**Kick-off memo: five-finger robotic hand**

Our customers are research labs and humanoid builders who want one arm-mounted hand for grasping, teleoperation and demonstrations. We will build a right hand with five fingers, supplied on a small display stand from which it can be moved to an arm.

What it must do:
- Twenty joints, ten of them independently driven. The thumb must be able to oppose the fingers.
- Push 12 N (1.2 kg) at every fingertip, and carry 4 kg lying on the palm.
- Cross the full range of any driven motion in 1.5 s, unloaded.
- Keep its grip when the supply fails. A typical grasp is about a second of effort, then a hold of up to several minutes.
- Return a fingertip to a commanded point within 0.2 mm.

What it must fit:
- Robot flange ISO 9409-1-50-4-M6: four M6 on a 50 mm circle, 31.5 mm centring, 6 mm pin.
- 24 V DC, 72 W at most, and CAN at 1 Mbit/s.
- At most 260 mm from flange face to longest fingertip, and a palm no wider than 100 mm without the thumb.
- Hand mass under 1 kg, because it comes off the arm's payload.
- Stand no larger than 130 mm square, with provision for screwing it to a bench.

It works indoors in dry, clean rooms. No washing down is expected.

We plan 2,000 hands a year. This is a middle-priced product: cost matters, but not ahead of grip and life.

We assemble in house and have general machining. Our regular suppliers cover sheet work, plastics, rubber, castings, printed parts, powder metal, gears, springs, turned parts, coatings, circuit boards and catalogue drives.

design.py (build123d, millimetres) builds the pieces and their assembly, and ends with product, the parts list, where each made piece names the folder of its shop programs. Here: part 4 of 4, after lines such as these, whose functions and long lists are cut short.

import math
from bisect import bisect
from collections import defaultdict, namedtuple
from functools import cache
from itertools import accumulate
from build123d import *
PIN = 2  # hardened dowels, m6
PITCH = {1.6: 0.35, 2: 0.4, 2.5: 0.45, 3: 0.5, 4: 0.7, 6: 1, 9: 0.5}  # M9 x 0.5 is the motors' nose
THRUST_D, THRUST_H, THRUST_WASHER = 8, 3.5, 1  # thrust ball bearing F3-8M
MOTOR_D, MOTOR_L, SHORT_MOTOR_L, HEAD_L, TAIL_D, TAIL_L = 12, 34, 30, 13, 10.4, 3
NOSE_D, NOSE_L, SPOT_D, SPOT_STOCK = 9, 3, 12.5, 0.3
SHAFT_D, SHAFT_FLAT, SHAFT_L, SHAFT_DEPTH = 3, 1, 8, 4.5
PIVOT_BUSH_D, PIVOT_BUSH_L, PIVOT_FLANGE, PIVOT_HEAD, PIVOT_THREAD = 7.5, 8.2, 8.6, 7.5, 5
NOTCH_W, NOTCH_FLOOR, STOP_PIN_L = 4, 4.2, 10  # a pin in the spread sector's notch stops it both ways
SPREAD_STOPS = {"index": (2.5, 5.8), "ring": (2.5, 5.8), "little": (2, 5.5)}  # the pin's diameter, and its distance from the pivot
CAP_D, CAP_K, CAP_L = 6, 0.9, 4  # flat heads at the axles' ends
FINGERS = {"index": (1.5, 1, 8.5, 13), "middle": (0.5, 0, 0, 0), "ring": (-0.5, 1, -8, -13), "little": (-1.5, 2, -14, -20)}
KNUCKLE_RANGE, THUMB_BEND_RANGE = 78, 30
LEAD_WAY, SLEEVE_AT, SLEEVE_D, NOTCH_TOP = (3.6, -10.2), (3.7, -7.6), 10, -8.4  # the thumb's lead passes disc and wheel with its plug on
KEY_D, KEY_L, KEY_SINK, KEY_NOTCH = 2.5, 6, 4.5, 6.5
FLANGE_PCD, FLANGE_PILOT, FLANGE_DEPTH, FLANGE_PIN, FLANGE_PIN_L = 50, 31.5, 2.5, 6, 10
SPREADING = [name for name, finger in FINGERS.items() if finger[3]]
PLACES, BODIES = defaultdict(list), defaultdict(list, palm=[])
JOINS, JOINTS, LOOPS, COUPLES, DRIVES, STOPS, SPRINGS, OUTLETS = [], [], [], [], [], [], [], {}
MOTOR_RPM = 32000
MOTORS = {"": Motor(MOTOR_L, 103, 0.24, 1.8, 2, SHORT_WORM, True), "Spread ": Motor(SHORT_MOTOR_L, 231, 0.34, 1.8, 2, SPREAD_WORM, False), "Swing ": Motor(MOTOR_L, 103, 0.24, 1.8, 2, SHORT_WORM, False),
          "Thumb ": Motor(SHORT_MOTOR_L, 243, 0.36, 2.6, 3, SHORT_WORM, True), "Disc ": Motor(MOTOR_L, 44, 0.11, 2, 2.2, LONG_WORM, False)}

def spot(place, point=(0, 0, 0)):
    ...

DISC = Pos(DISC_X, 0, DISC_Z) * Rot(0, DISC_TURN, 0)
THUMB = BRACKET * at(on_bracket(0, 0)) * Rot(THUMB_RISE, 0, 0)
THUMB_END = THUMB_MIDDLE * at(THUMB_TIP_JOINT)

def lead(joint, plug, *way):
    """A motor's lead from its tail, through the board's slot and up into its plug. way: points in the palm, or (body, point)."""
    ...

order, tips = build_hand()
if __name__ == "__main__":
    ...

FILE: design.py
    def made(material, finish, *names, **more):
        return {name: {"folder": name.lower().replace(" ", "_"), "material": material, "finish": finish, **more} for name in names}

    def thread(male, d, start, end, pitch=None):
        return {"male": male, "d": d, "pitch": pitch or PITCH[d], "from": [0, 0, start], "to": [0, 0, end]}

    def unit(name, material, finish, parts):
        return {part: {"bought": name, "material": material, "finish": finish, "grams": grams, **({"threads": threads} if threads else {})} for part, (grams, *threads) in parts.items()}

    def gear_motor_unit(kind, grams):
        m, shaft = MOTORS[kind], SHAFT_L + THRUST_H * MOTORS[kind].on_balls
        name = f"coreless gear motor {MOTOR_D} x {m.length}, 24 V, 32 ohm, {m.ratio}:1, {m.torque} N m short-time, {round(MOTOR_RPM / m.ratio)} rpm free, shaft {SHAFT_D} x {shaft:g}, encoder"
        return unit(name, "steel", "blackened steel", {f"{kind}gear motor".capitalize(): (grams, thread(True, NOSE_D, 0, NOSE_L)), f"{kind}motor shaft".capitalize(): (round(0.05 * (shaft + 2), 1),)})

    def dowel_pin(d, length):
        return {"bought": f"hardened dowel pin {d} m6 x {length}, steel", "material": "hardened steel, 60 HRC", "finish": "ground steel", "grams": round(0.0062 * d * d * length, 2)}

    def pose(angles):
        return {drive["joint"]: angles.get(drive["joint"], 0) for drive in DRIVES}

    together = {f"{finger} spread": -FINGERS[finger][2] for finger in SPREADING}
    product = {
        "name": "Five-finger linkage hand on its stand",
        "yearly": 2000,
        "pieces": {
            **made("aluminium A380", "#cfd0d2 paint", "Palm shell", "Knuckle cover", "Back shell", "First segment", "Middle segment", "Fingertip", "Thumb disc", "Thumb cover", "Thumb far cover", "Thumb middle", "Thumb tip"),
            **made("aluminium 7075-T6", "#cfd0d2 paint", "Thumb bracket"),
            **made("aluminium A380", "aluminium", "Knuckle housing", "Little knuckle housing", "Thumb carrier"),
            **made("aluminium A380", "black paint", "Frame", "Knuckle bar", "Bearing cap"),
            **made("aluminium 6063-T6", "black anodised", "Stand bracket"),
            **made("silicone", "black rubber", "Palm pad", "First pad", "Middle pad", "Fingertip pad", "Thumb pad", "Thumb tip pad"),
            **made("stainless steel 316", "stainless steel", "First link", "Second link", "Thumb first link", "Thumb second link"),
            **made("stainless steel 304", "stainless steel", "Drive cheek"),
            **made("stainless steel 303", "stainless steel", "Knuckle axle", "Bend axle", "Swing axle", "Middle axle", "Thumb axle"),
            **made("alloy steel 42CrMo4", "steel", "Pivot pin", "Fixed pin"),
            **made("case-hardening steel 16MnCr5", "steel", "Worm", "Spread worm", "Disc worm", "Spread sector", "Thumb sector"),
            **made("case-hardening steel 16MnCr5", "brass", "Sector", "Little sector", "Swing sector"),
            **made("spring steel", "steel", "Tip spring", "Thumb spring", flexible=True),
            **made("brass C360", "brass", "Lock plug"),
            **made("phosphor bronze", "phosphor bronze", "Disc wheel", "Worm guide", "Far guide", "Disc far guide", "Worm washer", "Bush", "Joint bush", "Pivot bush"),
            **made("aluminium 6061-T6", "aluminium", "Collar", "Stand base"),
            **made("aluminium 6061-T6", "black anodised", "Wrist ring", "Stand top"),
            **made("FR4", "green plastic", "Board"),
            **gear_motor_unit("", 19),
            **gear_motor_unit("Spread ", 17),
            **gear_motor_unit("Swing ", 19),
            **gear_motor_unit("Thumb ", 17),
            **gear_motor_unit("Disc ", 18),
            **unit("crossed roller bearing RAU3005 CC0, 30 x 41 x 5, preloaded, 2.1 kN", "bearing steel", "ground steel", {"Disc bearing outer ring": (11,), "Disc bearing inner ring": (9,)}),
            **unit("thrust ball bearing F3-8M, 3 x 8 x 3.5, axial, 0.99 kN", "bearing steel", "ground steel", {"Thrust bearing seat": (0.55,), "Thrust bearing washer": (0.3,)}),
            **unit("hardened shim disc 4.2 x 0.6, lapped", "hardened steel, 60 HRC", "ground steel", {"Thrust disc": (0.07,)}),
            **unit("hardened shim disc 5.7 x 0.6, lapped", "hardened steel, 60 HRC", "ground steel", {"Disc thrust disc": (0.12,)}),
            **{f"Dowel {length}": dowel_pin(PIN, length) for length in (7, 8, 10, 12, 15, 20)},
            "Stop pin": dowel_pin(SPREAD_STOPS["index"][0], STOP_PIN_L),
            "Key pin": dowel_pin(KEY_D, KEY_L),
            "Flange pin": dowel_pin(FLANGE_PIN, FLANGE_PIN_L),
            **unit("extra-low-head socket screw M2 x 4, head 5", "stainless steel", "stainless steel", {"Joint screw": (0.2, thread(True, 2, 0, -CAP_L))}),
            **unit("extra-low-head socket screw M2 x 4, head 6", "stainless steel", "stainless steel", {"Cap screw": (0.3, thread(True, 2, 0, -CAP_L))}),
            **unit("extra-low-head socket screw M3 x 5, head 7.5", "stainless steel", "stainless steel", {"Pivot screw": (0.55, thread(True, 3, 0, -PIVOT_THREAD))}),
            **{name: {"bought": size, "finish": "stainless steel"} for name, size in {
                "Cover screw": "ISO7045 M1.6x3", "Steady screw": "ISO4026 M2x2.5", "Shell screw": "ISO4762 M2x6", "Bar screw": "ISO4762 M2.5x8", "Foot screw": "ISO4762 M3x10", "Collar screw": "ISO10642 M2x6",
                "Lock screw": "ISO4026 M3x3", "Wheel screw": "ISO4762 M2x8", "Board screw": "ISO4762 M2.5x12", "Stand screw": "ISO10642 M4x20"}.items()},
            "Flange screw": {"bought": "ISO4762 M6x12", "finish": "blackened steel"},
            **unit("flat washer M2, 2.2 x 6.5 x 0.5", "stainless steel", "stainless steel", {"Knuckle washer": (0.12,)}),
            **unit("silicone grommet sleeve 10 x 9 x 15", "silicone", "black rubber", {"Lead sleeve": (0.26,)}),
            **unit("round spacer M2.5 x 7, bore 2.7, outside 5, nylon", "pa6", "natural white nylon", {"Board spacer": (0.11,)}),
            **unit("JST SH header BM06B-SRSS-TB, 6 poles, 50 V, 1 A", "PA6", "white plastic", {"Lead socket": (0.1,)}),
            **unit("JST SH plug SHR-06V-S, 6 poles, 50 V, 1 A", "PBT", "white plastic", {"Lead plug": (0.08,)}),
            **unit("Molex Micro-Fit 3.0 socket 43045-0400, right angle, 4 poles, 600 V, 5 A", "LCP", "black plastic", {"Supply socket": (1.1,)}),
            **unit("self-adhesive polyester label 70 x 18 x 0.2, printed: TIPS OVER - SCREW TO THE BENCH BEFORE USE", "PET", "white plastic", {"Stand label": (0.35,)}),
        },
        "bodies": dict(BODIES),
        # Every screw is locked with threadlocker, the swing axle with retaining compound. The fingers' and the thumb tip's pads are bonded with primed silicone adhesive.
        "joins": JOINS,
        # Each range is the joint's own. The controller keeps neighbouring fingers apart, and a bent thumb off the palm and the disc
        "joints": JOINTS,
        "stops": STOPS,
        "loops": LOOPS,
        "couples": COUPLES,
        "springs": SPRINGS,
        "drives": DRIVES,
        # 12 N at each tip; 4 kg lie on the palm
        "tools": [*[{"on": f"Fingertip pad-{k}", "at": list(spot(tip, (0, -3, 18))), "payload_kg": 1.2} for k, tip in enumerate(tips.values(), 1)],
                  {"on": "Thumb tip pad-1", "at": list(spot(THUMB_END, (0, 2, 21))), "payload_kg": 1.2}, {"on": "Palm pad-1", "at": [0, -22, 150], "payload_kg": 4}],
        # 24 V, 3 A: from the host, whose stop button cuts it, through the supply socket (with CAN) and a 4 A fuse with a suppressor to ten DRV8231A bridges.
        # Each bridge reports its motor's current to an input of the controller, which reads the grip force from it and holds its mean by 100 kHz PWM, with 0.11 A of ripple:
        # 0.5 A at most, less as more motors run, so that the sum stays under 3 A, and a third of it while a drive seeks its stop. The bridges' own trip, 0.9 A, lies above the stall current and guards against shorts.
        # 3.3 V, 0.3 A: from the board's step-down converter, to the controller, the CAN transceiver and the ten encoders.
        # Each gear motor has one six-core lead to its own plug: two cores from its bridge, four for its encoder to the controller's inputs. The worms hold without brakes.
        # The thumb's lead slides through the sleeve in the disc; its loop behind the disc pays out the 15 that bend, swing and disc ask together.
        # The encoders are zeroed once, each at its joint's stop. When the 24 V fails, a capacitor behind a diode carries the 3.3 V until the motors stand and their counts are in flash.
        "cables": [
            lead("thumb bend", 0, *[("thumb bend", spot(THUMB, p)) for p in ((-2, 9.5, 45.5), (2.3, 9, 46.3), (6.1, 8.3, 44.1), (7.4, 8, 39.3), (7.4, 8.6, 30), (7.6, 9.6, 18), (5.7, 13.1, 2), (3.8, 13, -8.5))],
                 *[("thumb disc", spot(DISC, (LEAD_WAY[0], y, LEAD_WAY[1] - drop))) for y, drop in ((-21.6, 5.4), (-16.6, 1.1), (-11, 0), (-3, 0), (4, 0))], (11, 12, 95), (6.5, 19.5, 90), (2, 19, 82.5), (3.5, 9, 77.5), (4.5, -2, 74), (2.5, -6.6, 68)),
            lead("index spread", 1, (19.5, 6, 123), (22, 8, 106), (18.5, 8, 93), (12.5, 4, 81), (4, -3, 69.5)),
            lead("index knuckle", 2, ("index spread", (19.3, 14.6, 131)), (22, 12, 115), (17.5, 11.5, 95), (12, 8, 81), (3.5, 0, 69)),
            lead("middle knuckle", 3, (6.5, 15, 134), (15.5, 16, 120), (17, 15.5, 98), (11.5, 12, 81), (3.5, 3.5, 69)),
            lead("thumb swing", 4, ("thumb disc", (11.5, 22, 105.5)), (15, 21, 96), (11, 17.5, 84), (3.5, 7.5, 70)),
            lead("ring spread", 5, (-1.5, 6, 123), (-8.5, 8.5, 110), (-10, 8.5, 96), (-7.5, 4, 81), (-3, -5.4, 69.5)),
            lead("little spread", 6, (-18, 7.5, 118), (-14, 10.5, 104), (-12, 9.5, 86), (-4.5, -1.2, 69)),
            lead("thumb disc", 7, (-37.5, 9, 121), (-32, 13, 115), (-21, 12.5, 103), (-13.5, 11.5, 86), (-4, 1.6, 69)),
            lead("little knuckle", 8, ("little spread", (-19.4, 15, 126.5)), (-17.5, 15.5, 112), (-12, 14.5, 90), (-4, 4.5, 70)),
            lead("ring knuckle", 9, ("ring spread", (-1.2, 15, 131)), (-9.5, 17, 114), (-9.5, 17.5, 92), (-3.5, 8, 70.5)),
        ],
        "order": order,
        "show": [
            {"move": pose(together), "seconds": 0.5},
            {"move": pose({**together, **{f"{finger} knuckle": KNUCKLE_RANGE for finger in FINGERS}}), "seconds": 1.3},
            {"move": pose({**together, "index knuckle": 25}), "seconds": 1.3},
            {"move": pose({**together, "thumb disc": -15, "thumb swing": 12, "thumb bend": 14, "index knuckle": 47.5}), "seconds": 0.7},
            {"move": pose({**together, "thumb disc": -15, "thumb swing": 12}), "seconds": 0.8},
            {"move": pose({"thumb disc": -40, "thumb swing": 45, "thumb bend": 22, "index spread": 4.5, "ring spread": -5, "little spread": -6}), "seconds": 1},
            {"move": pose({}), "seconds": 1},
        ],
        # 780 g of hand, and an estimate of 560 g for the stand
        "spec": {"grams": 1340, "volts": 24, "watts": 72, "mates": [["Collar-1", "PCD 50"]]},
    }
